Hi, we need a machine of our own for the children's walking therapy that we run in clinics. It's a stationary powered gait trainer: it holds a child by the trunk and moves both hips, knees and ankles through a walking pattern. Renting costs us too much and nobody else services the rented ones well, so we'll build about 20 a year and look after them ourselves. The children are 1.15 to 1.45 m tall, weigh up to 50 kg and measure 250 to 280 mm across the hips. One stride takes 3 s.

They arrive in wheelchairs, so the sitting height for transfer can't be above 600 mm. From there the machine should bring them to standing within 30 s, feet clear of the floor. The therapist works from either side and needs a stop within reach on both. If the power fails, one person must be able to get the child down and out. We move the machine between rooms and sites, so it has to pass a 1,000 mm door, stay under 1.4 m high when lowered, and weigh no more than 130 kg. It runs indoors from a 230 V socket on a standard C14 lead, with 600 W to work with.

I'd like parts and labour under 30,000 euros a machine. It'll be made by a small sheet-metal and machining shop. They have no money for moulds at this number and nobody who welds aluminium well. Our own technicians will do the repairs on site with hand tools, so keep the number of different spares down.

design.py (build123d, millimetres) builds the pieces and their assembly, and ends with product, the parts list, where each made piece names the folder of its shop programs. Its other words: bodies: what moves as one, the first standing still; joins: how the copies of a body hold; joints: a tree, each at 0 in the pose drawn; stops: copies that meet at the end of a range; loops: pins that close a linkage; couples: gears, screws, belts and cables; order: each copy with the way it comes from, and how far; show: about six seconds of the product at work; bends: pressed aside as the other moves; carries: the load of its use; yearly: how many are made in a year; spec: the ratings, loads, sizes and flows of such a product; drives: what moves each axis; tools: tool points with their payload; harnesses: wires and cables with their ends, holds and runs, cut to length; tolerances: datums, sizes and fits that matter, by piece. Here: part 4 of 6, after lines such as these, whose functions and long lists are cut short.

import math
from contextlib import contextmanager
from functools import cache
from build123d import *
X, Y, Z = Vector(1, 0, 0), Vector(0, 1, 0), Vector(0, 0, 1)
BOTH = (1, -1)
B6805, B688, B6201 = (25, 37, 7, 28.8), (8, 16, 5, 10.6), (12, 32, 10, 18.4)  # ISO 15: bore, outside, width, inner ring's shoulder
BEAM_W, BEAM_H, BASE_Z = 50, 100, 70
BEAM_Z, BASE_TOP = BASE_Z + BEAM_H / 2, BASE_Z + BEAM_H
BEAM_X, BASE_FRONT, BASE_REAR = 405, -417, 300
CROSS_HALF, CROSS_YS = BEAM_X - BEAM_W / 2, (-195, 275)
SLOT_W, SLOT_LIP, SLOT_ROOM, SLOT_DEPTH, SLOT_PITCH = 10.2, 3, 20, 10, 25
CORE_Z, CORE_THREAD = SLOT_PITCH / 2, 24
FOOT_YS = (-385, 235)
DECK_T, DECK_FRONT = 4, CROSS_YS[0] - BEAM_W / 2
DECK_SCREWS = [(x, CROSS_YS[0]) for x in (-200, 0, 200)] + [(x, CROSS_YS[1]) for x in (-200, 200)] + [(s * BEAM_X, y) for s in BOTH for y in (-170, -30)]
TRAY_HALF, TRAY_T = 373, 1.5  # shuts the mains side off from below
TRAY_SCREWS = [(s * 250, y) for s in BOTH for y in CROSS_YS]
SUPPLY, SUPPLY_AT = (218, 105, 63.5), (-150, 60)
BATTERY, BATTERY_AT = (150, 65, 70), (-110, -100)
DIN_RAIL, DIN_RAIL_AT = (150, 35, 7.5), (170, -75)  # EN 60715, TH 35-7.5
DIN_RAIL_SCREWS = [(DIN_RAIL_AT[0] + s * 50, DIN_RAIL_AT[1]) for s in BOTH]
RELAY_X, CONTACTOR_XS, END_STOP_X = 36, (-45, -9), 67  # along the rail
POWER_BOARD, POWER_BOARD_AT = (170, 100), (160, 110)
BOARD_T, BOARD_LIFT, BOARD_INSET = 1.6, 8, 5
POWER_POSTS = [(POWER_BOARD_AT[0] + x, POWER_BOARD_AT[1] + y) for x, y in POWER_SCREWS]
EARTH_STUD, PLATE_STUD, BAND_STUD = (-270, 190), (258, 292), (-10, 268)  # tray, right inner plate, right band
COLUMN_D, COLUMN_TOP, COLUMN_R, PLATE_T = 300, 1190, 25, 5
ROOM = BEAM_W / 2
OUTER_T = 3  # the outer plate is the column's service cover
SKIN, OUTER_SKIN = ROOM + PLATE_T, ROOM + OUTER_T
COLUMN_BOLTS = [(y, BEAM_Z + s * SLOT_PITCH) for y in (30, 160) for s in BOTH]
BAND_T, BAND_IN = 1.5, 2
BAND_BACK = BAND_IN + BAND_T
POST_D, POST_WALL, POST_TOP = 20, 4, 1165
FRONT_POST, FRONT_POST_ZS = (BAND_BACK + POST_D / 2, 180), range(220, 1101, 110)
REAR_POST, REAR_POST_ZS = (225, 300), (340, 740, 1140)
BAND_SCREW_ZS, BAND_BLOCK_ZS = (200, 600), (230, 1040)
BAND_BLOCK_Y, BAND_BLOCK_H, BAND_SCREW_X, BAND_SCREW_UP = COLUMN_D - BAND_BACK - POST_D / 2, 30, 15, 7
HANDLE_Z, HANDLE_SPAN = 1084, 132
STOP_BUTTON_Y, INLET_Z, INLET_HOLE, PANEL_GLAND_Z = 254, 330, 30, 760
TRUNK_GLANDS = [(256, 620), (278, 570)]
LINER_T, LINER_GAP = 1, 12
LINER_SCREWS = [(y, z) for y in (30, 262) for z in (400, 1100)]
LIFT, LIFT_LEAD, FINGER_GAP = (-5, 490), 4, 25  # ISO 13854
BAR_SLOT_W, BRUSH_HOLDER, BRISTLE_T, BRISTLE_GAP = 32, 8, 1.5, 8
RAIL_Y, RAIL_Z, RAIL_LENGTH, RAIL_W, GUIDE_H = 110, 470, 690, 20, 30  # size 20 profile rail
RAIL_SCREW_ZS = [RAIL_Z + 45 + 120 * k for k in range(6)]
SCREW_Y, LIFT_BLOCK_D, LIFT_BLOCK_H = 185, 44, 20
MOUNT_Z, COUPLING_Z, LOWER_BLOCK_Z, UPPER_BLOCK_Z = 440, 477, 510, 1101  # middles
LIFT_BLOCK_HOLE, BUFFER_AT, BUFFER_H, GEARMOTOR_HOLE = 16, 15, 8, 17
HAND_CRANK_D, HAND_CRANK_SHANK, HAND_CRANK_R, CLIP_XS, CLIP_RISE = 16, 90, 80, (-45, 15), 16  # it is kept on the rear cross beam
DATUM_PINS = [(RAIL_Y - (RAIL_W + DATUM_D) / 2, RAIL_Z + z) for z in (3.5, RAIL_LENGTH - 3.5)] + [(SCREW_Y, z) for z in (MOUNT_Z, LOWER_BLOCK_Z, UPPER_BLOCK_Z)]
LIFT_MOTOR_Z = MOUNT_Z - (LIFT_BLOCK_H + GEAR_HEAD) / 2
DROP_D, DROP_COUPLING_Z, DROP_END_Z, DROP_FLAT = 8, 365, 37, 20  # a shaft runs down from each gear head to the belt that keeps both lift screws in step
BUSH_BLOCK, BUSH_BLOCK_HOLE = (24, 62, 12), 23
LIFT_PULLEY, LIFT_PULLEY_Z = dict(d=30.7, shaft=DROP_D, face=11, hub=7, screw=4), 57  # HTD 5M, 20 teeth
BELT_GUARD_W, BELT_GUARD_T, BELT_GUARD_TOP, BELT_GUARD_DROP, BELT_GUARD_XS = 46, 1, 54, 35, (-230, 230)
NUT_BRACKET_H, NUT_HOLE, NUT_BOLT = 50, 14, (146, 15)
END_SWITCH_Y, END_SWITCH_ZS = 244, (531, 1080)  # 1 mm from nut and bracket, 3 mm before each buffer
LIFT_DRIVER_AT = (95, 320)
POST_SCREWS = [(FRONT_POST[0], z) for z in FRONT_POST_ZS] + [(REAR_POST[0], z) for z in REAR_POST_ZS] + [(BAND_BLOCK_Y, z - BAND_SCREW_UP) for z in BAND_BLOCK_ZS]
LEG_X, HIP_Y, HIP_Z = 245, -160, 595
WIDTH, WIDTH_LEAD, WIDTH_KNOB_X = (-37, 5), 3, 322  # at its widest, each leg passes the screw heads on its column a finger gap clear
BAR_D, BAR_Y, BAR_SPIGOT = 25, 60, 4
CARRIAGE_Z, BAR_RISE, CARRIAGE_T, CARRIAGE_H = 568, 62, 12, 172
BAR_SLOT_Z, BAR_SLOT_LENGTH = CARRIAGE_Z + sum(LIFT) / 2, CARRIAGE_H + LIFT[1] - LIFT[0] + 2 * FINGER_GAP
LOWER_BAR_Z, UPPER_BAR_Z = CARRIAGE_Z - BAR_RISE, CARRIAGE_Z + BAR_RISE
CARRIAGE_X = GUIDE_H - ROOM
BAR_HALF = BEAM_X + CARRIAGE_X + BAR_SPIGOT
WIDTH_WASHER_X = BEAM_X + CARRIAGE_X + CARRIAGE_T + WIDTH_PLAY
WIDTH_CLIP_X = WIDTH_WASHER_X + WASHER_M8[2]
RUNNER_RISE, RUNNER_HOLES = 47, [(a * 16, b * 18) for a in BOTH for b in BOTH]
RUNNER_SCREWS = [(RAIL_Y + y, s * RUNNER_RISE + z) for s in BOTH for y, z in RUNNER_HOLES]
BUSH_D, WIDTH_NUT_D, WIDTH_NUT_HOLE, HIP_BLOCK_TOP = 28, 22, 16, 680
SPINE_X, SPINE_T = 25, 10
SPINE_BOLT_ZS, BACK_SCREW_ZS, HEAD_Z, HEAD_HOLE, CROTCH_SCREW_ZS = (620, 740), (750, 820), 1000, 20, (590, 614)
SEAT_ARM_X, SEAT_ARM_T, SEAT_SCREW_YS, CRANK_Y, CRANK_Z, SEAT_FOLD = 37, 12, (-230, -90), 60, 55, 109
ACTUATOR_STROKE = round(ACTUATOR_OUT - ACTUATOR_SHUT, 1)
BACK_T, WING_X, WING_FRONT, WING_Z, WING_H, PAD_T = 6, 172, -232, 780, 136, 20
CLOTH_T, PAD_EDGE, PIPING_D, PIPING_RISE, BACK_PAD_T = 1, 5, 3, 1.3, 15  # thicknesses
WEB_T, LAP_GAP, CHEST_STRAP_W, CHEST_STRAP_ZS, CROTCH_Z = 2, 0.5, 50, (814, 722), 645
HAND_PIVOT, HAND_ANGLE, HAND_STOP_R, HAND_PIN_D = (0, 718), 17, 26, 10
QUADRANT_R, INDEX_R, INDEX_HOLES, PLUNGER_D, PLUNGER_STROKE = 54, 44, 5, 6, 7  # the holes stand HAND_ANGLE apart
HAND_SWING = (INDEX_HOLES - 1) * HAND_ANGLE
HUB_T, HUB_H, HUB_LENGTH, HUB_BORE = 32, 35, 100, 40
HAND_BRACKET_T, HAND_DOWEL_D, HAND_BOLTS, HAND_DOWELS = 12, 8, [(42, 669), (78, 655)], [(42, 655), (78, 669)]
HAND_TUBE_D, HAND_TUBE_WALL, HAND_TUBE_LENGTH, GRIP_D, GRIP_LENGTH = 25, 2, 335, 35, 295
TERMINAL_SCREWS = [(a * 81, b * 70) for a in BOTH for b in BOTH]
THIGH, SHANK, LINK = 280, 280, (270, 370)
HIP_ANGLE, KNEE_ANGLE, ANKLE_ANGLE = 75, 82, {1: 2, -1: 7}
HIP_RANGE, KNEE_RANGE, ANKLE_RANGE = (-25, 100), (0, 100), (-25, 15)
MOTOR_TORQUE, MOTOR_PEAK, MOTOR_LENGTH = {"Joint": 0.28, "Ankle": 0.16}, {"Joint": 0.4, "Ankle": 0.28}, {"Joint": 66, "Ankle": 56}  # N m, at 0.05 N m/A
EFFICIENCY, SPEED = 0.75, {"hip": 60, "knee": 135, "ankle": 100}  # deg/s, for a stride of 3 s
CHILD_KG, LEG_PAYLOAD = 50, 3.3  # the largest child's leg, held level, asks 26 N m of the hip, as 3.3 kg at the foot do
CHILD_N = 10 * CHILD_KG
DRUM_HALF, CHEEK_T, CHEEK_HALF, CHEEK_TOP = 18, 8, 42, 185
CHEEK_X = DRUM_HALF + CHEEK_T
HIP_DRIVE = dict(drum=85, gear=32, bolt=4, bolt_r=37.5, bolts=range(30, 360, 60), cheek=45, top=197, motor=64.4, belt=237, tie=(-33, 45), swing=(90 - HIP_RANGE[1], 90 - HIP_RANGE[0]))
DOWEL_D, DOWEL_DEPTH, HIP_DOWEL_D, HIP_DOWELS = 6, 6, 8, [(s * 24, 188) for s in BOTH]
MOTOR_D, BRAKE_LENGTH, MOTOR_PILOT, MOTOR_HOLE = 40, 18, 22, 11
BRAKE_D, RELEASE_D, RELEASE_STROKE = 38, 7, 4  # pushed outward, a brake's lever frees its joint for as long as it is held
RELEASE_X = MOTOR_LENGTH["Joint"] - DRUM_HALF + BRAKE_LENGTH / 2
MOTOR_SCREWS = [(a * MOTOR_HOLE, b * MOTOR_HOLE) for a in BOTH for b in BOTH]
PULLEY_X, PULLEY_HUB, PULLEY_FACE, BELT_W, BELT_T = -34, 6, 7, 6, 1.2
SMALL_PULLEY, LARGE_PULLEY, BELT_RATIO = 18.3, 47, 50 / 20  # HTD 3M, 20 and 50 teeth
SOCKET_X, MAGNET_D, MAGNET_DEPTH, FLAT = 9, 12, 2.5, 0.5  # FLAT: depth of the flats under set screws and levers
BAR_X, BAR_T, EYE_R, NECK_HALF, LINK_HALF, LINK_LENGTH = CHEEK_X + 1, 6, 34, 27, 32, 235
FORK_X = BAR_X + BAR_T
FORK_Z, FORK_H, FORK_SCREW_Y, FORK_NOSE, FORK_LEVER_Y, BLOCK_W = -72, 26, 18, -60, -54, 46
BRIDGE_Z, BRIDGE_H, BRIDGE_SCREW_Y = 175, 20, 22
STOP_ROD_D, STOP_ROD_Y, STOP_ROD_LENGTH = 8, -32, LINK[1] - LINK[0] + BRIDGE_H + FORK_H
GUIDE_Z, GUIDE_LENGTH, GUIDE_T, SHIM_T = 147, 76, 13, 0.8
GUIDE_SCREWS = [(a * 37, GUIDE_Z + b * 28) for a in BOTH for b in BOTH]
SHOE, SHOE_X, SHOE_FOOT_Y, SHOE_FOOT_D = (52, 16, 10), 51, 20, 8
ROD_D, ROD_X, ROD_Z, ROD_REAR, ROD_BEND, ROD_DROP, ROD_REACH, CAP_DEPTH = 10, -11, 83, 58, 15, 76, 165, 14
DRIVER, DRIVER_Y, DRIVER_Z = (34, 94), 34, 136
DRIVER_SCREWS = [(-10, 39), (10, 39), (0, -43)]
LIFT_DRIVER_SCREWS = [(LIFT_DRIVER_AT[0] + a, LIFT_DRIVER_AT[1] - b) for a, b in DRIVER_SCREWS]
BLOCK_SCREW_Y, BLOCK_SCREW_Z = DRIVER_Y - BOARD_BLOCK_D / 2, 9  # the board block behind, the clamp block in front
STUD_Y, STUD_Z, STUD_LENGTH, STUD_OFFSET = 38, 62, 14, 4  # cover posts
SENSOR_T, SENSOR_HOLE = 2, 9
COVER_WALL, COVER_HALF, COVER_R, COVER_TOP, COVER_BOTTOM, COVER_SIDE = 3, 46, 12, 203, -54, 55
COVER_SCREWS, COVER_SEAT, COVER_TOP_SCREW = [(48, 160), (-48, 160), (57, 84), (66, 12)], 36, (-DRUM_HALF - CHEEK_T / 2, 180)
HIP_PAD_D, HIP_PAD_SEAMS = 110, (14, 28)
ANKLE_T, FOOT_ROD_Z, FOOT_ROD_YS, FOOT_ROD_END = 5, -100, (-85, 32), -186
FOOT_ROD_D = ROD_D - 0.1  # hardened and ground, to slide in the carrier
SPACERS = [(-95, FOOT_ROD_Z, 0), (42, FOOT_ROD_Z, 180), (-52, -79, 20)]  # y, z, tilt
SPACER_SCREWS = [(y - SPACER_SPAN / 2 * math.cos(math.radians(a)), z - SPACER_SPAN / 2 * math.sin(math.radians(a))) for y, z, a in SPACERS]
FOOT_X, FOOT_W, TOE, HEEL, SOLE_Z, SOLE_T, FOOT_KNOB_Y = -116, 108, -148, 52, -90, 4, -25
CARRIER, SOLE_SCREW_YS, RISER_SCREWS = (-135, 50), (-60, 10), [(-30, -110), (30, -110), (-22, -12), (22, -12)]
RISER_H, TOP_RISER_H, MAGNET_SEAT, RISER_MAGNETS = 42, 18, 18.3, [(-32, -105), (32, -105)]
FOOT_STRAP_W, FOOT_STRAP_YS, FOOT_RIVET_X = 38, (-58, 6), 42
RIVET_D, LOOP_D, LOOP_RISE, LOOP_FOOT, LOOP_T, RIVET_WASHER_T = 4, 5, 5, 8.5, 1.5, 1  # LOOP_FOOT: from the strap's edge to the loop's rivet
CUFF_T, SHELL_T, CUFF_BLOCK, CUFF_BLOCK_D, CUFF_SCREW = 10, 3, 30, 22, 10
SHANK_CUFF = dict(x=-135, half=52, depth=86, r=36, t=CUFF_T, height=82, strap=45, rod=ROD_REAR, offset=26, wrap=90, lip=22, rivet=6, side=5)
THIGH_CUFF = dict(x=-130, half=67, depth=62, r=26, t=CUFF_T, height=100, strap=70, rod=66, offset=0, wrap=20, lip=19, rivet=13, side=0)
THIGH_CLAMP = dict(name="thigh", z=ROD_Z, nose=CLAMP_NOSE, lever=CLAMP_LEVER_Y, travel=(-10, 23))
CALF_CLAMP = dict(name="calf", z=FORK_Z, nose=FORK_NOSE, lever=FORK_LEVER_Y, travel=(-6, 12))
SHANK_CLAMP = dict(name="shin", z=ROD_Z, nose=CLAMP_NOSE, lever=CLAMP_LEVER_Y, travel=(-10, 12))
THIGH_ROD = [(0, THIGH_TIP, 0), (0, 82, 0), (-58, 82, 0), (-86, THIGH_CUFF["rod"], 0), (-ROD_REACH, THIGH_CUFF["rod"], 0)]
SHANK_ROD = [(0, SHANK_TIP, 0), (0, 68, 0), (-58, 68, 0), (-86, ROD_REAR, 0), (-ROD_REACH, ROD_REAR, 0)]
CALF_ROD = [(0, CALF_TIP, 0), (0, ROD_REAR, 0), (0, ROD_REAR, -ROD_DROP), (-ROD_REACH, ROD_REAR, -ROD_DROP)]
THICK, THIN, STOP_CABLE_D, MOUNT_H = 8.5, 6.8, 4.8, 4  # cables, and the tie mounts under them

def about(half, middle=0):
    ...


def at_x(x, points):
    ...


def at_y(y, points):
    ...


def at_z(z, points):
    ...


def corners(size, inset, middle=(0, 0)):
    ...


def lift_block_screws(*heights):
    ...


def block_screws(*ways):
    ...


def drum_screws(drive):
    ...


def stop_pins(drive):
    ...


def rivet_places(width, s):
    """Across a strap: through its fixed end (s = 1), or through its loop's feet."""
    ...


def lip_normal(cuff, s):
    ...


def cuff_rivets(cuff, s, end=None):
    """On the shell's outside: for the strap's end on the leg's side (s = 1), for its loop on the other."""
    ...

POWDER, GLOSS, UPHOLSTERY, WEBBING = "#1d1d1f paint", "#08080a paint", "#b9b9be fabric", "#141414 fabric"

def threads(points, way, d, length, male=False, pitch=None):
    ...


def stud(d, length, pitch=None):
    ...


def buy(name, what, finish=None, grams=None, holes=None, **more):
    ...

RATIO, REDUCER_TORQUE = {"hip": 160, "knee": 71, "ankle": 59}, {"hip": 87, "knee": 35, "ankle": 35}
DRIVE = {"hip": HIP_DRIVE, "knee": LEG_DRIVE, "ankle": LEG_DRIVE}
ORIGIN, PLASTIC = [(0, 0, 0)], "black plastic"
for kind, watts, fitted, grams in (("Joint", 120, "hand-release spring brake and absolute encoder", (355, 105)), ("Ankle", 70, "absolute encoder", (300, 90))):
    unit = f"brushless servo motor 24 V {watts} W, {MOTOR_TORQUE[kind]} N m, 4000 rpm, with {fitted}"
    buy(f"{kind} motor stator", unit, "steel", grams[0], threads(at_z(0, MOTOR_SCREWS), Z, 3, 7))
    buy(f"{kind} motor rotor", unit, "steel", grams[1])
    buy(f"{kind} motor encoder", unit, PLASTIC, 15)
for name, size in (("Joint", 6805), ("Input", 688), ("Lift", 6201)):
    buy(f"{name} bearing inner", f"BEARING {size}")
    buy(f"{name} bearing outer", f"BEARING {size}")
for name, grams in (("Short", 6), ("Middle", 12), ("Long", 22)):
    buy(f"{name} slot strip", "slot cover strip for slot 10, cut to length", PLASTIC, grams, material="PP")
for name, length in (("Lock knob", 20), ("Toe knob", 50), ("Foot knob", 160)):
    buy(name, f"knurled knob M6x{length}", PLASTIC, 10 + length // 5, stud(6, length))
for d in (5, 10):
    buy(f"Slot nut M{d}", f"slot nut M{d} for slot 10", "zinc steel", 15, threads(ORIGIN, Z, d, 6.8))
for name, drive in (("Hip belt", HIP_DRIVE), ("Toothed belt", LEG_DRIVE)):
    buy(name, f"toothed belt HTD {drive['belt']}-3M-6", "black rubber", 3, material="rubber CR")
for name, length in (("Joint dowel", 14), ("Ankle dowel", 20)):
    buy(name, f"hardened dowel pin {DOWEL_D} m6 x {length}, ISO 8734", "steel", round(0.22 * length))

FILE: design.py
for name, width in (("Thigh", THIGH_CUFF["strap"]), ("Shank", SHANK_CUFF["strap"]), ("Foot", FOOT_STRAP_W)):
    buy(f"{name} loop", f"footman loop for webbing {width}", "stainless steel", round(4 + width / 7))
    for kind in ("loop", "hook"):
        buy(f"{name} {kind} tape", f"sew-on hook and loop tape {width}, {kind} side, cut to length", WEBBING, round(width / 30, 1), material="fabric")
for name, grams in (("Vest", 5), ("Side", 3), ("Thigh", 3), ("Shank", 2)):
    buy(f"{name} piping", "piping cord 3, cut to length", WEBBING, grams, material="fabric")
buy("Rivet washer", "wide washer 4.3 x 12 x 1", "stainless steel", 0.8)
buy("Hip piping", "piping cord 3, cut to length", UPHOLSTERY, 2, material="fabric")
buy("Headrest", "upholstered wheelchair headrest with four wings", UPHOLSTERY, 480, threads([(0, 0, z) for z in about(HEAD_HOLE)], -Y, 6, 12))
for name, span in (("Wide", "5 to 10"), ("Narrow", "3 to 7")):
    buy(f"{name} gland", f"cable gland M16x1.5, long thread, for {span} mm", PLASTIC, 7, stud(16, 13, 1.5))
buy("Tie mount", "adhesive cable tie mount 16 x 10", "white plastic", 0.5, material="PA6")
buy("Gland nut", "lock nut M16x1.5", PLASTIC, 1, threads(ORIGIN, Z, 16, 4, pitch=1.5))
buy("Stop button", "emergency stop button 22 mm, two NC contacts, 24 V 3 A", "red plastic", 35, stud(22, 14, 1))
buy("Stop collar", "emergency stop collar 40", "yellow plastic", 2)
buy("Push button", "push button 22 mm, 24 V 3 A", "#7fa6dc plastic", 22, stud(22, 14, 1))
buy("Key switch", "key switch 22 mm, 24 V 3 A", "chrome", 45, stud(22, 14, 1))
buy("Button nut", "lock nut M22x1", "zinc steel", 5, threads(ORIGIN, Z, 22, 3, pitch=1))
buy("Mains inlet", "IEC C14 inlet 230 V with switch, 4 A fuses, filter and leads", PLASTIC, 80)
buy("Terminal", "operator terminal, 7 inch screen, eight keys, CAN, 24 V 8 W", "#3a3d42 plastic", 620, threads(at_z(0, TERMINAL_SCREWS), Z, 4, 6))


# Layout: every copy's place, its body, and the step at which it goes in
# Screws in metal on legs, carriage and panel arm are set with medium threadlocker

PLACES, BODIES, JOINS, JOINTS, STOPS, COUPLES, DRIVES, TOOLS, LOADS, BENDS, ORDER = {}, {"frame": []}, [], [], [], [], [], [], [], [], []
STEPS = [ORDER]
HAND = {1: "left", -1: "right"}
SCREW_KINDS = {"Cap": "ISO4762 M", "Button": "ISO7380 M", "Countersunk": "ISO10642 M", "Set": "ISO4026 M", "Tapping": "TAPPING "}
ABOUT_Y, ABOUT_Z = Rot(0, 180, 0), Rot(0, 0, 180)


def numbers(v):
    return [round(k, 4) + 0 for k in v]


class Site:
    """A frame on one body. On the right side (side = -1), x is mirrored."""

    def __init__(self, body, frame=Location(), side=1):
        self.body, self.frame, self.side = body, frame, side

    def on(self, body=None, at=(0, 0, 0), tilt=0):
        return Site(body or self.body, self.frame * Pos(self.side * at[0], *at[1:]) * Rot(tilt, 0, 0), self.side)

    def p(self, x, y, z):
        return numbers((self.frame * Pos(self.side * x, y, z)).position)

    def d(self, way):
        x, y, z = Vector(way).normalized()
        return list((Location((0, 0, 0), self.frame.orientation) * Pos(self.side * x, y, z)).position)

    def path(self, *legs):
        return [numbers(Vector(self.d(leg)) * Vector(leg).length) for leg in legs]

    def copy(self, name, at=(0, 0, 0), axis=None, clock=None, turn=Location(), flip=Location()):
        """axis and clock: where the piece's z and x point. flip: the turn that lets one piece serve on the right side too."""
        x, y, z = at
        if axis is None:
            place = self.frame * Pos(self.side * x, y, z) * (flip if self.side < 0 else Location()) * turn
        else:
            clock = clock or (Y if abs(Vector(axis).X) > 0.9 else X)
            place = Plane((self.frame * Pos(self.side * x, y, z)).position, self.d(clock), self.d(axis)).location
        PLACES.setdefault(name, []).append(place)
        BODIES.setdefault(self.body, []).append(f"{name}-{len(PLACES[name])}")
        return BODIES[self.body][-1]

    def step(self, copies, come, travel=60, **more):
        STEPS[-1].append({"put": copies, **(more or {"from": numbers(self.d(come)), "travel": travel})})
        return copies

    def put(self, name, at, come, travel=60, joined=None, **placing):
        copy = self.step([self.copy(name, at, **placing)], come, travel)[0]
        if joined:
            JOINS.append([copy, *joined])
        return copy

    def several(self, name, points, come, travel=30, joined=None, **placing):
        copies = self.step([self.copy(name, p, **placing) for p in points], come, travel)
        JOINS.extend([copy, *joined] for copy in copies if joined)
        return copies

    def wrapped(self, name, at, joined=None, **placing):
        copy = self.step([self.copy(name, at, **placing)], None, in_place="tied")[0]
        if joined:
            JOINS.append([copy, *joined])
        return copy

    def padded(self, part, pad, height, **way):
        """A pad, glued into its facing and piped along both edges. Returns the facing."""
        cloth = self.wrapped(f"{part} facing", (0, 0, 0), flip=ABOUT_Y)
        JOINS.append([*self.step([self.copy(pad, flip=ABOUT_Y)], Z, height + 5, **way), cloth, "glue"])
        for z in about(height / 2 + PIPING_RISE):
            self.wrapped(f"{part} piping", (0, 0, z), (cloth, "sew"), flip=ABOUT_Y)
        return cloth

    def screws(self, kind, d, length, points, out, travel=0):
        name = f"{kind} screw {'M' * (kind != 'Tapping')}{d}x{length}"
        buy(name, f"{SCREW_KINDS[kind]}{d}x{length}")
        return self.several(name, points, out, travel or length + 5, axis=out)

    def rivets(self, points, out, wall, over):
        """Through a wall whose face lies at the points, and what lies over it."""
        name = f"Rivet {RIVET_D}x{wall + over}"
        buy(name, f"RIVET {RIVET_D}x{wall + over}")
        self.several(name, [Vector(p) + out * over for p in points], out, 12, axis=out)

    def strap(self, part, at, ends, feet, outs, across, wall, **placing):
        """Its loop is riveted on first, then its fixed end, under washers."""
        self.put(f"{part} loop", (Vector(feet[0]) + feet[1]) / 2, outs[1], 20, axis=outs[1], clock=across)
        self.rivets(feet, outs[1], wall, LOOP_T)
        strap = self.wrapped(f"{part} strap", at, **placing)
        for kind in ("loop", "hook"):
            self.wrapped(f"{part} {kind} tape", at, (strap, "sew"), **placing)
        self.several("Rivet washer", [Vector(p) + outs[0] * WEB_T for p in ends], outs[0], 10, axis=outs[0])
        self.rivets(ends, outs[0], wall, WEB_T + RIVET_WASHER_T)

    def gland(self, at, out, wall, d=THIN):
        gland = self.put("Wide gland" if d == THICK else "Narrow gland", at, out, 25, axis=out)
        self.put("Gland nut", Vector(at) - out * wall, -out, 14, axis=-out)
        return gland, self, at, out

    def button(self, name, at, out, wall):
        if name == "Stop button":
            self.put("Stop collar", at, out, axis=out)
        button = self.put(name, at, out, axis=out)
        self.put("Button nut", Vector(at) - out * wall, -out, 34, axis=-out)
        return button

    def bearing(self, name, turning, at, axis, come, housing):
        """Returns the inner ring, which lies on the body that turns."""
        outer, inner = self.step([self.copy(f"{name} bearing outer", at, axis), self.on(turning).copy(f"{name} bearing inner", at, axis)], come, 20)
        JOINS.append([outer, housing, "press"])
        return inner

    def joint(self, name, kind, moves, at, axis, span=None, **more):
        JOINTS.append({"name": name, "type": kind, "on": self.body, "moves": moves, "at": self.p(*at), "axis": self.d(axis), **({"range": list(span)} if span else {}), **more})

    @contextmanager
    def group(self, name, come=None, travel=0, **more):
        STEPS.append([])
        yield
        steps = STEPS.pop()
        STEPS[-1].append({"group": name, "steps": steps})
        self.step(["@" + name], come, travel, **more)


FRAME, CARRIAGE = Site("frame"), Site("carriage")
KEY = {}  # copies and sites that the wiring and the loads refer to
STANDING = {"lift": LIFT[1], "seat drive": -ACTUATOR_STROKE}


def build_base():
    cross = FRAME.several("Cross beam", [(0, y, BEAM_Z) for y in CROSS_YS], Z)
    for points, z, out in ((DECK_SCREWS[:5], BASE_TOP - SLOT_LIP, -Z), (TRAY_SCREWS, BASE_Z + SLOT_LIP, Z)):
        for x, y in sorted(points):
            FRAME.put("Slot nut M5", (x, y, z), X, CROSS_HALF - x + 20, axis=out)
    slots = [BEAM_Z + k * SLOT_PITCH for k in (-1, 0, 1)]
    for x in CLIP_XS:
        FRAME.put("Slot nut M5", (x, BASE_REAR - SLOT_LIP, slots[2]), X, CROSS_HALF - x + 20, axis=-Y)
    FRAME.several("Long slot strip", [(0, DECK_FRONT, z) for z in slots], -Y, joined=(cross[0], "snap"), axis=Y)
    arm = (BASE_FRONT + DECK_FRONT) / 2
    for s in BOTH:
        side = Site("frame", side=s).on(at=(BEAM_X, 0, 0))
        beam = KEY["beam", s] = side.put("Side beam", (0, 0, BEAM_Z), X)
        for x in about(ROOM - SLOT_LIP - 3):
            side.several("Nut bar", [(x - 3 * s, 0, z) for z in slots[::2]], Y, 300)
        side.screws("Button", 8, 70, [(ROOM, y, z) for y in CROSS_YS for z in about(CORE_Z, BEAM_Z)], X)
        for _, y in DECK_SCREWS[5:7]:
            side.put("Slot nut M5", (0, y, BASE_TOP - SLOT_LIP), Y, BASE_REAR - y + 20, axis=-Z, clock=Y)
        for y in about(BUSH_BLOCK_HOLE, SCREW_Y):
            side.put("Slot nut M5", (0, y, BASE_Z + SLOT_LIP), Y, BASE_REAR - y + 20, axis=Z, clock=Y)
        for y, out in zip(FOOT_YS, (-Y, Y)):
            side.put("Slot nut M10", (0, y, BASE_Z + SLOT_DEPTH), out, 90, axis=-Z, clock=Y)
            side.step([side.copy(name, (0, y, 0)) for name in ("Levelling stem", "Levelling pad")], -Z, 25)
        for y, out in ((BASE_FRONT, -Y), (BASE_REAR, Y)):
            side.put("End cap", (0, y, BEAM_Z), out, joined=(beam, "press"), axis=out)
        side.several("Middle slot strip", [(ROOM, BASE_FRONT / 2, z) for z in slots], X, joined=(beam, "snap"), axis=-X)
        side.several("Short slot strip", [(-ROOM, arm, z) for z in slots], -X, joined=(beam, "snap"), axis=X)
        side.put("Short slot strip", (0, arm, BASE_TOP), Z, joined=(beam, "snap"), axis=-Z, clock=Y)
    with FRAME.group("electrics", -Z, 90):
        KEY["tray"] = FRAME.put("Tray", (0, 0, BASE_Z), Z)
        FRAME.several("Guard spacer", [(x, SCREW_Y, BASE_Z - TRAY_T) for x in BELT_GUARD_XS], -Z, axis=-Z)
        FRAME.screws("Button", 4, 8, [(x, SCREW_Y, BASE_Z) for x in BELT_GUARD_XS], Z)
        for name, size, middle in (("Power supply", SUPPLY, SUPPLY_AT), ("Battery", BATTERY, BATTERY_AT)):
            FRAME.put(name, (*middle, BASE_Z), Z)
            FRAME.screws("Button", 4, 8, at_z(BASE_Z - TRAY_T, corners(size, 15, middle)), -Z)
        din = KEY["din"] = FRAME.on(at=(*DIN_RAIL_AT, BASE_Z))
        rail = din.put("DIN rail", (0, 0, 0), Z)
        FRAME.screws("Button", 4, 8, at_z(BASE_Z - TRAY_T, DIN_RAIL_SCREWS), -Z)
        FRAME.several("Nut M4", at_z(BASE_Z + 1, DIN_RAIL_SCREWS), Z)
        for name, xs in (("Contactor", CONTACTOR_XS), ("Safety relay", [RELAY_X]), ("Rail end stop", about(END_STOP_X))):
            for x in xs:
                din.put(name, (x, 0, 0), Z, joined=(rail, "snap"))
        earth_stud("tray", FRAME, Vector(*EARTH_STUD, BASE_Z), Z, TRAY_T)
        mount_board(FRAME, "Power board", Vector(*POWER_BOARD_AT, BASE_Z), at_z(BASE_Z, POWER_POSTS), Z, X, TRAY_T)
    FRAME.screws("Button", 5, 10, at_z(BASE_Z - TRAY_T, TRAY_SCREWS), -Z)


def earth_stud(name, site, at, out, wall):
    """On bare metal. The earth wires' rings go on its nut, under a second one."""
    stud = site.screws("Button", 4, 12 if wall < 3 else 16, [at - out * wall], -out)[0]
    site.put("Earth nut", at, out, 14, axis=out)
    KEY.setdefault("earth", {})[name] = stud, site, at + out * 3.2, out


def mount_board(site, name, middle, holes, out, clock, wall):
    site.several("Board spacer", holes, out, 12, axis=out)
    site.screws("Button", 3, math.ceil(wall + 3), [Vector(p) - out * wall for p in holes], -out)
    board = site.put(name, middle + out * BOARD_LIFT, out, 20, axis=out, clock=clock)
    site.screws("Button", 3, 5, [Vector(p) + out * (BOARD_LIFT + BOARD_T) for p in holes], out)
    return board


def build_crosshead():
    bars = CARRIAGE.on(at=(0, BAR_Y, CARRIAGE_Z))
    KEY["bars"] = bars.several("Carriage bar", [(0, 0, z) for z in about(BAR_RISE)], Z, axis=X)
    seat = CARRIAGE.on("seat", (0, BAR_Y, LOWER_BAR_Z))
    blocks, collars, nuts = {}, {}, {}
    for s in BOTH:
        side, arm_side = Site("carriage", bars.frame, s), Site("seat", seat.frame, s)
        side.put("Spine plate", (SPINE_X + SPINE_T / 2, 0, 0), X, BAR_HALF)
        side.screws("Set", 6, 10, [(SPINE_X + SPINE_T / 2, BAR_D / 2 + 10, -BAR_RISE)], Y)
        with arm_side.group(f"{HAND[s]} seat arm", X, BAR_HALF):
            arm = arm_side.put("Seat arm", (SEAT_ARM_X + SEAT_ARM_T / 2, 0, 0), X)
            arm_side.put("Seat bush", (SEAT_ARM_X, 0, 0), -X, joined=(arm, "press"), axis=X)
    screw = KEY["width screw"] = bars.on("width screw").put("Width screw", (0, 0, 0), X, 2 * BAR_HALF, axis=X)
    for s in BOTH:
        side = Site("carriage", bars.frame, s)
        hip = side.on(f"{HAND[s]} hip", (LEG_X, 0, 0))
        for k, (x, axis) in enumerate(((WIDTH[0] - DRUM_HALF, -X), (WIDTH[1] + DRUM_HALF, X))):
            if k:
                with hip.group(f"{HAND[s]} hip block", X, 200):
                    blocks[s] = hip.put("Hip block", (0, 0, 0), X)
                    hip.several("Hip bush", [(-DRUM_HALF, 0, z) for z in about(BAR_RISE)], X, 50, (blocks[s], "press"), axis=X)
                    nuts[s] = hip.put("Width nut", (-DRUM_HALF, 0, 0), -X, axis=-X, clock=Z)
                    hip.screws("Cap", 4, 12, [(-DRUM_HALF - 5, 0, z) for z in about(WIDTH_NUT_HOLE)], -X)
            collars[k] = side.put("Set collar", (LEG_X + x, 0, -BAR_RISE), X, 220, axis=axis)
            side.screws("Set", 6, 8, [(LEG_X + x + 6 * axis.X, BAR_D / 2 + 8, -BAR_RISE)], Y)
        name = f"{HAND[s]} width"
        side.joint(name, "slide", hip.body, (LEG_X, 0, BAR_RISE), X, WIDTH)
        STOPS.extend({"joint": name, "at": WIDTH[k], "between": [blocks[s], collars[k]]} for k in (0, 1))
        COUPLES.append({"follows": name, "drive": "width knob", "ratio": WIDTH_LEAD / 360, "between": [nuts[s], screw], "unit": True})
    knob = bars.on("width screw")
    knob.put("Width knob", (WIDTH_KNOB_X, 0, 0), X, 100, axis=X)
    knob.screws("Set", 6, 8, [(WIDTH_KNOB_X + 7, 14, 0)], Y)
    bars.joint("width knob", "hinge", "width screw", (0, 0, 0), X, [360 * w / WIDTH_LEAD for w in WIDTH])
    KEY["hip blocks"] = blocks


def retain_width_screw():
    end = CARRIAGE.on("width screw", (0, BAR_Y, CARRIAGE_Z))
    end.put("Washer M8", (WIDTH_WASHER_X, 0, 0), X, 15, axis=X)
    clip = end.step([end.copy("Width clip", (WIDTH_CLIP_X, 0, 0), X, -Y)], None, path=end.path((0, 12, 0), (15, 0, 0)))[0]
    JOINS.append([clip, KEY["width screw"], "snap"])


def build_column(s):
    """The column's inside, built on its inner plate."""
    hand, half = HAND[s], LIFT_BLOCK_H / 2
    column = KEY["column", s] = Site("frame", side=s).on(at=(BEAM_X, 0, 0))
    axis, slider = column.on(at=(0, SCREW_Y, 0)), column.on("carriage", (0, 0, CARRIAGE_Z))
    spindle = axis.on(f"{hand} lift screw")
    KEY["inner plate", s] = column.put("Inner plate", (-ROOM - PLATE_T / 2, 0, 0), X)
    column.put("Front post", (0, FRONT_POST[0], 0), X)
    KEY["rear post", s] = column.put("Rear post", (0, REAR_POST[0], 0), X)
    KEY["end switches", s] = column.several("End switch", [(0, END_SWITCH_Y, z) for z in END_SWITCH_ZS], Y, 40, axis=Y)
    column.several("Switch nut", [(0, REAR_POST[0] + POST_D / 2, z) for z in END_SWITCH_ZS], Y, 15, axis=Y, clock=Z)
    column.several("Band block", [(0, BAND_BLOCK_Y, z) for z in BAND_BLOCK_ZS], X)
    column.screws("Button", 4, 12, at_x(-SKIN, POST_SCREWS), -X)
    column.several("Datum pin", at_x(-SKIN, DATUM_PINS), X, 15, (KEY["inner plate", s], "press"), axis=X)
    with column.group(f"{hand} lift drive", X, 80):
        bracket = slider.put("Nut bracket", (0, SCREW_Y, 0), Z, flip=ABOUT_Y)
        under = (0, SCREW_Y, -NUT_BRACKET_H / 2)
        screw, lift_nut = slider.step([spindle.copy("Lift screw", (0, 0, CARRIAGE_Z)), slider.copy("Lift nut", under, flip=Rot(0, 0, 90))], -Z, 680)
        slider.screws("Cap", 5, 20, [(k * NUT_HOLE, SCREW_Y + k * NUT_HOLE, under[2] - 10) for k in BOTH], -Z)
        for z, way, end, meets in ((LOWER_BLOCK_Z, Z, LIFT[0], lift_nut), (UPPER_BLOCK_Z, -Z, LIFT[1], bracket)):
            with axis.group(f"{hand} {'lower' if end < 0 else 'upper'} bearing", -way, 100):
                block = axis.put("Bearing block", (0, 0, z), Z, axis=way)
                JOINS.append([axis.bearing("Lift", spindle.body, (0, 0, z), way, way, block), screw, "press"])
                buffer = axis.put("Buffer", (-BUFFER_AT, BUFFER_AT, z + way.Z * half), way, joined=(block, "glue"), axis=-way)
            STOPS.append({"joint": "lift", "at": end, "between": [meets, buffer]})
        coupling = spindle.put("Coupling", (0, 0, COUPLING_Z), -Z, joined=(screw, "clamp"))
        with axis.group(f"{hand} lift motor", -Z, 40):
            axis.put("Gearmotor mount", (0, 0, MOUNT_Z), Z, flip=ABOUT_Z)
            KEY["lift motor", s] = motor = axis.step([axis.copy("Lift motor", (0, 0, MOUNT_Z - half)), spindle.copy("Lift motor shaft", (0, 0, LIFT_MOTOR_Z))], -Z)
            axis.screws("Cap", 4, 25, [(0, y, MOUNT_Z + half) for y in about(GEARMOTOR_HOLE)], Z)
        JOINS.append([coupling, motor[1], "clamp"])
        coupling = spindle.put("Drop coupling", (0, 0, DROP_COUPLING_Z), -Z, joined=(motor[1], "clamp"))
        JOINS.append([coupling, spindle.put("Drop shaft", (0, 0, DROP_END_Z), -Z, turn=Rot(0, 0, -90) * Rot(90, 0, 0)), "clamp"])
        slider.put("Carriage plate", (CARRIAGE_X, 0, 0), -Y, flip=ABOUT_Y)
        slider.put("Screw bush", (CARRIAGE_X, BAR_Y, 0), -X, joined=(BODIES["carriage"][-1], "press"), axis=X)
        slider.screws("Button", 8, 25, [(CARRIAGE_X + CARRIAGE_T, NUT_BOLT[0], z) for z in about(NUT_BOLT[1])], X)
        column.step([column.copy("Lift rail", (-ROOM, RAIL_Y, RAIL_Z), flip=ABOUT_Z), *[slider.copy("Runner block", (-ROOM, RAIL_Y, z), flip=ABOUT_Z) for z in about(RUNNER_RISE)]], -X)
        slider.screws("Cap", 5, 18, at_x(CARRIAGE_X + CARRIAGE_T, RUNNER_SCREWS), X)
    column.screws("Button", 5, 12, at_x(-SKIN, lift_block_screws(MOUNT_Z, LOWER_BLOCK_Z, UPPER_BLOCK_Z)), -X)
    column.screws("Button", 6, 12, [(-SKIN, RAIL_Y, z) for z in RAIL_SCREW_ZS], -X)
    KEY["lift driver", s] = mount_board(column, "Driver board", Vector(-ROOM, *LIFT_DRIVER_AT), at_x(-ROOM, LIFT_DRIVER_SCREWS), X, Y * -s, PLATE_T)
    if s > 0:
        KEY["trunk glands"] = [column.gland(p, -X, PLATE_T, d) for p, d in zip(at_x(-SKIN, TRUNK_GLANDS), (THICK, THIN))]
    else:
        earth_stud("plate", column, Vector(-ROOM, *PLATE_STUD), X, PLATE_T)
    holder, bristles = column.step([column.copy(f"Brush {part}", (-SKIN - BRUSH_HOLDER / 2, BAR_Y, BAR_SLOT_Z)) for part in ("holder", "bristles")], -X, 20)
    JOINS.append([holder, KEY["inner plate", s], "glue"])
    BENDS.extend([bristles, bar] for bar in KEY["bars"])
    column.several("Liner spacer", at_x(-SKIN, LINER_SCREWS), -X, axis=-X)
    column.put(f"Column liner {hand}", (-SKIN, 0, 0), -X)
    column.screws("Button", 4, 20, at_x(-SKIN - LINER_GAP - LINER_T, LINER_SCREWS), -X)
    axis.joint(spindle.body, "hinge", spindle.body, (0, 0, LOWER_BLOCK_Z), Z)
    COUPLES.append({"follows": spindle.body, "drive": "lift", "ratio": -360 / LIFT_LEAD, "between": [screw, lift_nut], "unit": True})


def close_column(s):
    column, rear = KEY["column", s], COLUMN_D - BAND_IN
    with column.group(f"{HAND[s]} band", X, 80):
        band = column.put(f"Column band {HAND[s]}", (0, 0, 0), Z)
        column.put("Crank plug", (0, SCREW_Y, COLUMN_TOP - BAND_IN), Z, 10, (band, "press"))
        KEY["stop", s] = column.button("Stop button", (0, STOP_BUTTON_Y, COLUMN_TOP - BAND_IN), Z, BAND_T)
        if s > 0:
            KEY["panel gland"] = column.gland((0, rear, PANEL_GLAND_Z), Y, BAND_T)
        else:
            column.put("Mains inlet", (0, rear, INLET_Z), Y, axis=Y, clock=Z)
            column.screws("Button", 3, 8, [(0, rear + 3, z) for z in about(INLET_HOLE, INLET_Z)], Y)
            column.several("Nut M3", [(0, rear - BAND_T, z) for z in about(INLET_HOLE, INLET_Z)], -Y, 40, axis=-Y)
            earth_stud("band", column, Vector(BAND_STUD[0], rear - BAND_T, BAND_STUD[1]), -Y, BAND_T)
    column.screws("Button", 4, 6, [(0, BAND_IN, z) for z in BAND_SCREW_ZS], -Y)
    column.screws("Button", 5, 12, [(x, rear, z + BAND_SCREW_UP) for x in about(BAND_SCREW_X) for z in BAND_BLOCK_ZS[:1 if s > 0 else 2]], Y)
    column.put("Column handle", (0, BAND_IN, HANDLE_Z), -Y)
    column.screws("Cap", 6, 20, [(0, BAND_IN - 8, z) for z in about(HANDLE_SPAN / 2, HANDLE_Z)], -Y)
    nuts = [column.copy("Nut M6", (0, BAND_BACK + POST_WALL, z), Y) for z in about(HANDLE_SPAN / 2, HANDLE_Z)]
    column.step(nuts, None, path=column.path((0, 20, 0), (50, 0, 0)))


def clad_column(s):
    column = KEY["column", s]
    column.put("Outer plate", (ROOM + OUTER_T / 2, 0, 0), X)
    column.screws("Button", 8, 12, at_x(OUTER_SKIN, COLUMN_BOLTS), X)
    column.screws("Button", 4, 10, at_x(OUTER_SKIN, POST_SCREWS), X)
    column.screws("Button", 5, 10, at_x(OUTER_SKIN, lift_block_screws(LOWER_BLOCK_Z)), X)


def link_lift_screws():
    """A belt under the base turns both screws as one, by either motor or by the crank."""
    pulleys, low, hub = [], BASE_Z - BUSH_BLOCK[2], LIFT_PULLEY["hub"]
    for s in BOTH:
        axis = KEY["column", s].on(at=(0, SCREW_Y, 0))
        spindle = axis.on(f"{HAND[s]} lift screw")
        with axis.group(f"{HAND[s]} bush block", -Z, 35):
            block = axis.put("Bush block", (0, 0, low), Z)
            axis.put("Screw bush", (0, 0, low), Z, 20, (block, "press"))
        axis.screws("Button", 5, 20, [(0, y, low) for y in about(BUSH_BLOCK_HOLE)], -Z)
        pulleys.append(spindle.put("Lift pulley", (0, 0, LIFT_PULLEY_Z), -Z, 25, axis=-Z, clock=Y))
        spindle.screws("Set", 4, 6, [(0, DROP_D / 2 - FLAT + 6, LIFT_PULLEY_Z - hub / 2)], Y)
    belt = FRAME.step([FRAME.copy("Lift belt", (-BEAM_X, SCREW_Y, LIFT_PULLEY_Z - hub - 1 - LIFT_PULLEY["face"] / 2))], None, in_place="wound")[0]  # slipped over the pulleys
    COUPLES.append({"follows": "right lift screw", "drive": "left lift screw", "between": pulleys[::-1], "belt": belt})
    floor = BASE_Z - TRAY_T - BELT_GUARD_DROP
    FRAME.step([FRAME.copy("Belt guard", (0, SCREW_Y, floor))], None, path=FRAME.path((0, 0, -21), (0, -450, 0)))
    FRAME.screws("Button", 4, 8, [(x, SCREW_Y, floor - BELT_GUARD_T) for x in BELT_GUARD_XS], -Z)
    rear = FRAME.on(at=(0, BASE_REAR, BEAM_Z + SLOT_PITCH))
    clips = rear.several("Crank clip", [(x, 0, 0) for x in CLIP_XS], Y, axis=Y)
    rear.screws("Button", 5, 12, [(x, 3, 0) for x in CLIP_XS], Y)
    crank = rear.put("Hand crank", (CLIP_XS[0] - 15, CLIP_RISE, 0), Y, 30, axis=X, clock=-Z)
    JOINS.extend([crank, clip, "snap"] for clip in clips)

def build_drive(link, fork, joint, span, drawn, above=None):
    """One joint on the bench: link carries the drive, fork is what it turns, above is the fork that link slides on."""
    name, kind = f"{HAND[link.side]} {joint}", "Ankle" if joint == "ankle" else "Joint"
    inward = dict(turn=ABOUT_Z, flip=ABOUT_Z)
    eccentric, rotor = link.on(f"{name} input"), link.on(f"{name} rotor")
    made = KEY[joint, link.side] = {"link": link, "fork": fork}
    drive, blocks = DRIVE[joint], block_screws(1, -1) if above else block_screws(1)
    inner = link.put("Inner cheek" if above else "Hip inner cheek", (-DRUM_HALF, 0, 0), X, **inward)
    reducer = link.step([site.copy(f"{joint.title()} reducer {part}", axis=X, clock=clock) for site, part, clock in ((link, "ring", Z), (fork, "flange", Y), (eccentric, "eccentric", Y))], X)
    link.screws("Countersunk", drive["bolt"], 16, at_x(-CHEEK_X, drum_screws(drive)), -X)
    made["pin"] = link.put("Tie pin", (-25, *drive["tie"]), X, joined=(inner, "glue"), axis=X)  # retaining compound
    link.put("Board block", (0, BLOCK_SCREW_Y, ROD_Z), X)
    if above:
        KEY["clamp", link.body] = link.put("Clamp block", (0, 0, ROD_Z), -Y, flip=ABOUT_Y)
    link.screws("Countersunk", 4, 16, at_x(-CHEEK_X, blocks), -X)
    if above:
        with link.group(f"{name} bridge", Z, 130):
            made["bridge"] = link.put("Bridge", (0, 0, BRIDGE_Z), Z)
            end = FORK_Z + FORK_H / 2 - STOP_ROD_LENGTH
            made["rod"] = above.put("Stop rod", (0, STOP_ROD_Y, FORK_Z), -Z, STOP_ROD_LENGTH)
            made["washer"] = above.put("Stop washer", (0, STOP_ROD_Y, end), -Z, axis=-Z)
            above.screws("Button", 5, 10, [(0, STOP_ROD_Y, end - 1)], -Z)
        link.screws("Countersunk", 6, 16, [(-CHEEK_X, y, BRIDGE_Z) for y in about(BRIDGE_SCREW_Y)], -X)
    outer = made["cheek"] = link.put("Outer cheek" if above else "Hip outer cheek", (DRUM_HALF, 0, 0), X, flip=ABOUT_Z)
    link.screws("Countersunk", drive["bolt"], 16, at_x(CHEEK_X, drum_screws(drive)), X)
    link.screws("Countersunk", 4, 16, at_x(CHEEK_X, blocks), X)
    if above:
        link.screws("Countersunk", 6, 16, [(CHEEK_X, y, BRIDGE_Z) for y in about(BRIDGE_SCREW_Y)], X)
    dowelled = "glue" if drive is HIP_DRIVE else "press"  # retaining compound
    for s, plate in ((-1, inner), (1, outer)):
        pins = link.several(f"{kind} dowel", [(s * (DRUM_HALF - DOWEL_DEPTH), 0, -drive["bolt_r"])], X * s, joined=(plate, dowelled), axis=X * s)
        if joint != "ankle":
            pins = link.several("Stop dowel", at_x(s * DRUM_HALF, stop_pins(drive)), X * s, joined=(plate, "press"), axis=X * s)
    journal = X * (CHEEK_X - B6805[2])
    with fork.group(f"{name} shaft", X, 50):  # shaft and hub get their bearings on the press, and go into the cheeks by the outer rings
        shaft = fork.put("Joint shaft", (0, 0, 0), X, joined=(reducer[1], "glue"), axis=X)  # retaining compound
        JOINS.append([shaft, link.bearing("Joint", fork.body, journal, X, -X, outer), "press"])
    fork.put("Sensor magnet", (FORK_X - MAGNET_DEPTH, 0, 0), X, joined=(shaft, "glue"), axis=X)
    with fork.group(f"{name} hub", -X, 50):
        hub = fork.put("Idle hub", (0, 0, 0), -X, axis=-X)
        JOINS.append([hub, link.bearing("Joint", fork.body, -journal, -X, X, inner), "press"])
        JOINS.append([fork.bearing("Input", eccentric.body, -journal, -X, X, hub), reducer[2], "press"])
    motor_z = drive["motor"]
    flange, tail = (-DRUM_HALF, 0, motor_z), MOTOR_LENGTH[kind] - DRUM_HALF
    brake = [link.copy("Joint motor brake", (tail, 0, motor_z), X)] if kind == "Joint" else []
    motor = [link.copy(f"{kind} motor stator", flange, X), rotor.copy(f"{kind} motor rotor", flange, X)]
    link.step([*motor, *brake, link.copy(f"{kind} motor encoder", (tail + BRAKE_LENGTH * len(brake), 0, motor_z), X)], X, 100)
    link.screws("Cap", 3, 12, [(-CHEEK_X, y, motor_z + z) for y, z in MOTOR_SCREWS], -X)
    made["motor"], made["board"] = motor[0], link.put("Driver board", (0, DRIVER_Y + BOARD_T, DRIVER_Z), Y, turn=Rot(90, 0, 0))
    link.screws("Button", 3, 6, [(x, DRIVER_Y + BOARD_T, DRIVER_Z + z) for x, z in DRIVER_SCREWS[0 if above else 2:]], Y)
    if joint == "ankle":
        made["bar"] = build_ankle_fork(fork)
    else:
        made["bar"] = fork.put("Link bar", (BAR_X, 0, 0), X, flip=ABOUT_Z)
        made["block"] = KEY["clamp", fork.body] = fork.put("Fork block", (0, 0, FORK_Z), -X, flip=ABOUT_Y)
        fork.screws("Countersunk", 5, 16, [(FORK_X, y, FORK_Z) for y in about(FORK_SCREW_Y)], X)
        fork.put("Link bar", (-BAR_X, 0, 0), -X, **inward)
        fork.screws("Countersunk", 5, 16, [(-FORK_X, y, FORK_Z) for y in about(FORK_SCREW_Y)], -X)
    pulleys = []
    for site, piece, z, hub_r in ((rotor, "Motor pulley", motor_z, 8), (eccentric, "Reducer pulley", 0, 9)):
        pulleys.append(site.put(piece, (PULLEY_X, 0, z), -X, axis=-X, clock=-Y))
        site.screws("Set", 3, 5, [(PULLEY_X - PULLEY_HUB / 2, FLAT - hub_r, z)], -Y)
    belt = link.step([link.copy("Toothed belt" if above else "Hip belt", (PULLEY_X - PULLEY_HUB - 1 - PULLEY_FACE / 2, 0, 0), X, Z)], None, in_place="wound")[0]  # slipped over the pulleys
    for s, y in ((1, -STUD_Y), (1, STUD_Y), (-1, -STUD_Y), (-1, STUD_Y))[:3 if above else 4]:
        up = -1 if above and y < 0 else 1
        link.put("Cover post", (s * (CHEEK_X + STUD_LENGTH / 2), y, STUD_Z + up * STUD_OFFSET), X * s, turn=Rot(90 + 90 * up, 0, 0))
        if s < 0:
            link.screws("Button", 3, 22, [(-CHEEK_X - STUD_LENGTH, y, STUD_Z)], -X)
    face = CHEEK_X + STUD_LENGTH
    with link.group(f"{name} sensor", X, 50):
        made["plate"] = link.put("Sensor plate", (face + SENSOR_T / 2, 0, 0), X)
        made["sensor"] = link.put("Angle sensor", (face, 0, 0), -X, axis=-X)
        link.screws("Button", 3, 6, [(face + SENSOR_T, y, 0) for y in about(SENSOR_HOLE)], X)
    link.screws("Button", 3, 22, [(face + SENSOR_T, y, STUD_Z) for y in about(STUD_Y)], X)
    for s in BOTH if above else ():
        for piece, x in (("Slide shim", CHEEK_X), ("Slide guide", CHEEK_X + SHIM_T)):
            link.put(piece, (s * x, 0, GUIDE_Z), X * s, **(dict(flip=ABOUT_Z) if s > 0 else inward))
        link.screws("Button", 4, 20, at_x(s * (CHEEK_X + SHIM_T + GUIDE_T), GUIDE_SCREWS), X * s)
    if above:
        link.put("Clamp shoe", (SHOE_X, 0, BRIDGE_Z), X, 20, flip=ABOUT_Z)
        link.put("Cam lever", (SHOE_X, 0, BRIDGE_Z), X, 30, axis=X, clock=-Z)
    flexion = X * (link.side if joint == "knee" else -link.side)
    link.joint(name, "hinge", fork.body, (0, 0, 0), flexion, [a - drawn for a in span], after=STANDING)
    ends = (pins[0], pins[-1]) if joint == "knee" else (pins[-1], pins[0])
    STOPS.extend({"joint": name, "at": a - drawn, "between": [made["bar"], pin]} for a, pin in zip(span, ends))
    link.joint(eccentric.body, "hinge", eccentric.body, (0, 0, 0), flexion)
    link.joint(rotor.body, "hinge", rotor.body, (0, 0, motor_z), flexion)
    COUPLES.append({"follows": eccentric.body, "drive": name, "ratio": -RATIO[joint], "between": [reducer[2], reducer[1]], "unit": True})
    COUPLES.append({"follows": rotor.body, "drive": eccentric.body, "between": pulleys, "belt": belt})
    gain = BELT_RATIO * RATIO[joint] * EFFICIENCY
    rated = min(REDUCER_TORQUE[joint], int(MOTOR_TORQUE[kind] * gain))
    DRIVES.append({"joint": name, "by": motor, "rated": rated, "peak": int(MOTOR_PEAK[kind] * gain), "speed": SPEED[joint], "brake": bool(brake)})
    return made


def build_ankle_fork(foot):
    outer = foot.put("Ankle plate", (BAR_X + ANKLE_T / 2, 0, 0), X)
    for y, z, tilt in SPACERS:
        foot.put("Foot spacer", (0, y, z), -X, turn=ABOUT_Z if tilt == 180 else Rot(tilt, 0, 0))
    foot.screws("Button", 5, 16, at_x(BAR_X + ANKLE_T, SPACER_SCREWS), X)
    foot.put("Ankle plate", (-BAR_X - ANKLE_T / 2, 0, 0), -X)
    foot.screws("Button", 5, 16, at_x(-BAR_X - ANKLE_T, SPACER_SCREWS), -X)
    return outer


def build_foot(foot):
    ends = [(FOOT_ROD_END, y, FOOT_ROD_Z) for y in FOOT_ROD_YS]
    rods = foot.several("Foot rod", ends, -X, 70, axis=X)
    foot.screws("Set", 6, 8, [(0, y, FOOT_ROD_Z - FOOT_ROD_D / 2 - 8) for y in FOOT_ROD_YS], -Z)
    plate = foot.on(at=(FOOT_X, 0, SOLE_Z))
    with foot.group(f"{HAND[foot.side]} footplate", -X, 90):
        foot.put("Foot carrier", (FOOT_X, 0, FOOT_ROD_Z), Z)
        KEY["footplate", foot.side] = plate.put("Footplate", (0, 0, 0), Z)
        plate.screws("Countersunk", 5, 16, [(0, y, SOLE_T) for y in SOLE_SCREW_YS], Z)
        for y in FOOT_STRAP_YS:
            fixed, feet = ([(s * FOOT_RIVET_X, y + k, 0) for k in rivet_places(FOOT_STRAP_W, s)] for s in BOTH)
            plate.strap("Foot", (0, y, 0), fixed, feet, (-Z, -Z), Y, SOLE_T, flip=ABOUT_Z)
        top, under_straps = SOLE_T + RISER_H, plate.path((0, 0, 5), (0, TOE - HEEL - 10, 0))
        riser = plate.step([plate.copy("Riser", (0, 0, SOLE_T))], None, path=under_straps)[0]
        plate.screws("Tapping", 3.5, 16, at_z(0, RISER_SCREWS), -Z)
        lower = plate.several("Riser magnet", at_z(top - 3, RISER_MAGNETS), Z, joined=(riser, "glue"))
        with plate.group(f"{HAND[foot.side]} top riser", path=under_straps):
            layer = plate.put("Top riser", (0, 0, top), Z)
            upper = plate.several("Riser magnet", at_z(top, RISER_MAGNETS), -Z, joined=(layer, "glue"))
            plate.several("Riser magnet", at_z(top + TOP_RISER_H - 3, RISER_MAGNETS), Z, joined=(layer, "glue"))
        JOINS.extend([a, b, "magnet"] for a, b in zip(upper, lower))
    foot.put("Lock nut M6", (BAR_X, FOOT_KNOB_Y, FOOT_ROD_Z), -Z, 30, axis=-X)  # keeps the knob in the plate, so that it draws the footplate both ways
    foot.put("Foot knob", (BAR_X + ANKLE_T, FOOT_KNOB_Y, FOOT_ROD_Z), X, 170, axis=X)
    foot.put("Toe knob", (FOOT_X, FOOT_ROD_YS[0] - FOOT_ROD_D / 2 - 50, FOOT_ROD_Z), -Y, axis=-Y)
    for end, rod in zip(ends, rods):
        foot.put("Rod cap", end, -X, 20, (rod, "press"), axis=-X)


def length_slide(name, upper, lower, drawn):
    """The link slides onto the fork's bars; the stop rod then keeps it there."""
    fork = upper["fork"]
    fork.screws("Set", 4, 16, [(0, STOP_ROD_Y + STOP_ROD_D / 2 - 16.15, FORK_Z)], -Y, 35)
    span = [length - drawn for length in LINK]
    fork.joint(name, "slide", lower["link"].body, (0, 0, -drawn + GUIDE_Z), -Z, span, after=STANDING)
    lower["slide"] = JOINTS[-1]
    STOPS.extend({"joint": name, "at": at, "between": [lower["bridge"], other]} for at, other in zip(span, (upper["block"], lower["washer"])))


def rear_cover(part, link):
    """In service it pulls off to the rear, with the leg hanging straight."""
    link.put(f"{part} cover rear {HAND[link.side]}", (0, 0, 0), Y, LINK_LENGTH + 20)
    link.screws("Button", 3, 10, [(CHEEK_X + STUD_LENGTH / 2, COVER_HALF, STUD_Z + 2 * STUD_OFFSET)], Y)


def build_leg(s):
    hand = HAND[s]
    hip = Site(f"{hand} hip", side=s).on(at=(LEG_X, HIP_Y, HIP_Z), tilt=-90)
    thigh_fork = hip.on(f"{hand} thigh fork", tilt=90 - HIP_ANGLE)
    thigh = thigh_fork.on(f"{hand} thigh", (0, 0, -THIGH))
    shank_fork = thigh.on(f"{hand} shank fork", tilt=KNEE_ANGLE)
    shank = shank_fork.on(f"{hand} shank", (0, 0, -SHANK))
    foot = shank.on(f"{hand} foot", tilt=-ANKLE_ANGLE[s])
    with hip.group(f"{hand} hip drive", -Z, 60):
        first = build_drive(hip, thigh_fork, "hip", HIP_RANGE, HIP_ANGLE)
    hip.several("Hip dowel", at_x(-25, HIP_DOWELS), X, 55, (KEY["hip blocks"][s], "press"), axis=X)
    for k in BOTH:
        hip.screws("Countersunk", 6, 20, [(k * CHEEK_X, y, BRIDGE_Z) for y in about(BRIDGE_SCREW_Y)], X * k)
    hip.screws("Button", 3, 6, [(x, DRIVER_Y + BOARD_T, DRIVER_Z + z) for x, z in DRIVER_SCREWS[:2]], Y, 150)
    with thigh.group(f"{hand} knee drive", -Z, 170):
        second = build_drive(thigh, shank_fork, "knee", KNEE_RANGE, KNEE_ANGLE, thigh_fork)
        rear_cover("Thigh", thigh)
    length_slide(f"{hand} thigh length", first, second, THIGH)
    with shank.group(f"{hand} ankle drive", -Z, 170):
        third = build_drive(shank, foot, "ankle", ANKLE_RANGE, ANKLE_ANGLE[s], shank_fork)
        rear_cover("Shank", shank)
        build_foot(foot)
    length_slide(f"{hand} shank length", second, third, SHANK)


def cover_link(part, made):
    link, hand = made["link"], HAND[made["link"].side]
    x = CHEEK_X + STUD_LENGTH / 2
    link.put(f"{part} cover front {hand}", (0, 0, 0), -Y, 80)
    link.screws("Button", 3, 10, at_y(-COVER_HALF, [COVER_TOP_SCREW, *[(k, STUD_Z - 2 * STUD_OFFSET) for k in about(x)]]), -Y)
    link.screws("Tapping", 3.5, 45, at_y(-COVER_SEAT, COVER_SCREWS), -Y)
    knob = link.put("Lock knob", (0, STOP_ROD_Y - STOP_ROD_D / 2 - 20, BRIDGE_Z), -Y, 30, axis=-Y)
    made["slide"]["holds_by"] = [knob, made["rod"]]


def fit_cuff(link, part, cuff, rod, points, clamp):
    """The rod comes from behind into its clamp; the cuff then slides onto its end."""
    name, z, drop = f"{HAND[link.side]} {clamp['name']} cuff", clamp["z"], -points[-1][2]
    site, back = link.on(name), cuff["rod"] - CUFF_BLOCK_D / 2 - SHELL_T - CUFF_T / 2
    middle = site.on(at=(cuff["x"], back, z - drop + (cuff["offset"] if drop else -cuff["offset"])))
    tip, end = (Vector(p) + (ROD_X, 0, z) for p in (points[0], points[-1]))
    bent = site.put(rod, (ROD_X, 0, z), Y, ROD_REAR - tip.Y, flip=Location() if drop else ABOUT_Y)
    cap = site.put("Rod cap", tip, -Y, 20, (bent, "press"), axis=-Y)
    lever = link.put("Clamp lever", (ROD_X - ROD_D / 2 + FLAT - 12, clamp["lever"], z), -X, 15, axis=-X, clock=-Z)
    with site.group(name, path=site.path((end.X - cuff["x"] - CUFF_BLOCK / 2 - 2, 0, 0), (0, -150, 0))):
        shell = middle.put(f"{part} shell", (0, 0, 0), Y, turn=ABOUT_Y if drop else Location())
        site.put("Cuff block", (cuff["x"], cuff["rod"], z - drop), Y)
        site.screws("Countersunk", 4, 12, [(cuff["x"], back + CUFF_T / 2, k) for k in about(CUFF_SCREW, z - drop)], -Y)
        middle.strap(part, (0, 0, 0), cuff_rivets(cuff, 1), cuff_rivets(cuff, -1), [lip_normal(cuff, s) for s in BOTH], Z, SHELL_T, flip=ABOUT_Y)
        JOINS.append([middle.padded(part, f"{part} pad", cuff["height"]), shell, "glue"])  # it clings to glued-on hook tape
    if part == "Thigh":
        site.put("Cuff knob", (cuff["x"], cuff["rod"] + ROD_D / 2 + 7, z), Y, 15, axis=Y)
    else:
        site.screws("Set", 6, 6, [(cuff["x"], cuff["rod"] + CUFF_BLOCK_D / 2, z - drop)], Y)
    site.put("Rod cap", end, -X, 20, (bent, "press"), axis=-X)
    link.joint(name, "slide", name, (ROD_X, 0, z), Y, clamp["travel"], holds_by=[lever, bent])
    STOPS.extend({"joint": name, "at": at, "between": pair} for at, pair in zip(clamp["travel"], ([bent, lever], [cap, KEY["clamp", link.body]])))


def dress_leg(s):
    first, second, third = (KEY[joint, s] for joint in RATIO)
    hip = first["link"]
    hip.put("Hip cover outer", (0, 0, 0), X, 75, flip=ABOUT_Z)
    cap = hip.put("Hip cover inner", (0, 0, 0), -X, turn=ABOUT_Z, flip=ABOUT_Z)
    for k in BOTH:
        hip.screws("Button", 3, 10, [(x, k * COVER_HALF, STUD_Z + 2 * STUD_OFFSET) for x in about(CHEEK_X + STUD_LENGTH / 2)], Y * k)
    for layer in (0, 1):
        cap = hip.put("Hip pad", (-COVER_SIDE - layer * PAD_T, 0, 0), -X, 30, (cap, "glue"), axis=-X)
    cloth = hip.put("Hip pad cover", (-COVER_SIDE, 0, 0), -X, 45, (cap, "glue"), axis=-X)
    for x in HIP_PAD_SEAMS:
        hip.wrapped("Hip piping", (-COVER_SIDE - x, 0, 0), (cloth, "sew"), axis=-X)
    cover_link("Thigh", second)
    cover_link("Shank", third)
    for joint in ("hip", "knee"):
        KEY[joint, s]["link"].put("Brake lever", (RELEASE_X, BRAKE_D / 2, DRIVE[joint]["motor"]), Y, 35, axis=Y)
    fit_cuff(second["fork"], "Shank", SHANK_CUFF, f"Calf rod {HAND[s]}", CALF_ROD, CALF_CLAMP)
    fit_cuff(third["link"], "Shank", SHANK_CUFF, "Shank rod", SHANK_ROD, SHANK_CLAMP)
    fit_cuff(second["link"], "Thigh", THIGH_CUFF, "Thigh rod", THIGH_ROD, THIGH_CLAMP)
    TOOLS.append({"on": KEY["footplate", s], "at": third["fork"].p(FOOT_X, -30, SOLE_Z), "payload_kg": LEG_PAYLOAD})
    LOADS.append({"on": KEY["footplate", s], "newtons": CHILD_N, "way": numbers(third["fork"].d(-Z)), "at": third["fork"].p(FOOT_X, 0, SOLE_Z + SOLE_T)})


def build_hand_bar(s):
    name = f"{HAND[s]} hand bar"
    pivot = Site(f"{HAND[s]} hip", side=s).on(at=(LEG_X, *HAND_PIVOT))
    block, middle, face = Site(pivot.body, side=s).on(at=(LEG_X, 0, 0)), HUB_T / 2 - DRUM_HALF, -DRUM_HALF - HAND_BRACKET_T
    bar = pivot.on(name, (middle, 0, 0), -HAND_ANGLE)
    bracket = pivot.put("Hand bracket", (face + HAND_BRACKET_T / 2, 0, 0), Z)
    block.several("Hand dowel", at_x(face, HAND_DOWELS), -X, 35, (KEY["hip blocks"][s], "press"), axis=X)
    block.screws("Button", 8, 25, at_x(face, HAND_BOLTS), -X)
    with bar.group(name, X, 30):
        hub = bar.put("Hand hub", (0, 0, 0), X)
        pin = bar.put("Hand stop pin", (8, -HAND_STOP_R, 0), -X, joined=(hub, "glue"), axis=-X)  # retaining compound
        tube = bar.put("Hand tube", (0, HUB_BORE - HUB_LENGTH, 0), -Y, axis=-Y)
        bar.screws("Set", 5, 5, [(0, 15 - HUB_LENGTH, HUB_H / 2)], Z)
        bar.put("Grip", (0, HUB_BORE - HUB_LENGTH - HAND_TUBE_LENGTH, 0), -Y, GRIP_LENGTH + 5, (tube, "press"), axis=-Y)
    plunger, at = bar.on(f"{HAND[s]} plunger"), (HUB_T / 2, -INDEX_R, 0)
    body, catch = bar.step([bar.copy("Plunger body", at, X), plunger.copy("Plunger pin", at, X)], X, 35)
    bar.joint(plunger.body, "slide", plunger.body, at, X, (0, PLUNGER_STROKE), holds_by=[catch, body])
    STOPS.extend({"joint": plunger.body, "at": end, "between": [catch, body]} for end in (0, PLUNGER_STROKE))
    bar.put("Hand lever", (-HUB_T / 2 - HAND_BRACKET_T, 0, 0), -X, 40, axis=-X, clock=Y)
    span = (0, HAND_SWING)
    pivot.joint(name, "hinge", name, (middle, 0, 0), X * -s, span, holds_by=[catch, bracket], after={plunger.body: PLUNGER_STROKE})
    STOPS.extend({"joint": name, "at": at, "between": [pin, bracket]} for at in span)
    LOADS.append({"on": tube, "newtons": CHILD_N, "way": list(-Z), "at": bar.p(0, HUB_BORE - HUB_LENGTH - HAND_TUBE_LENGTH, 0)})
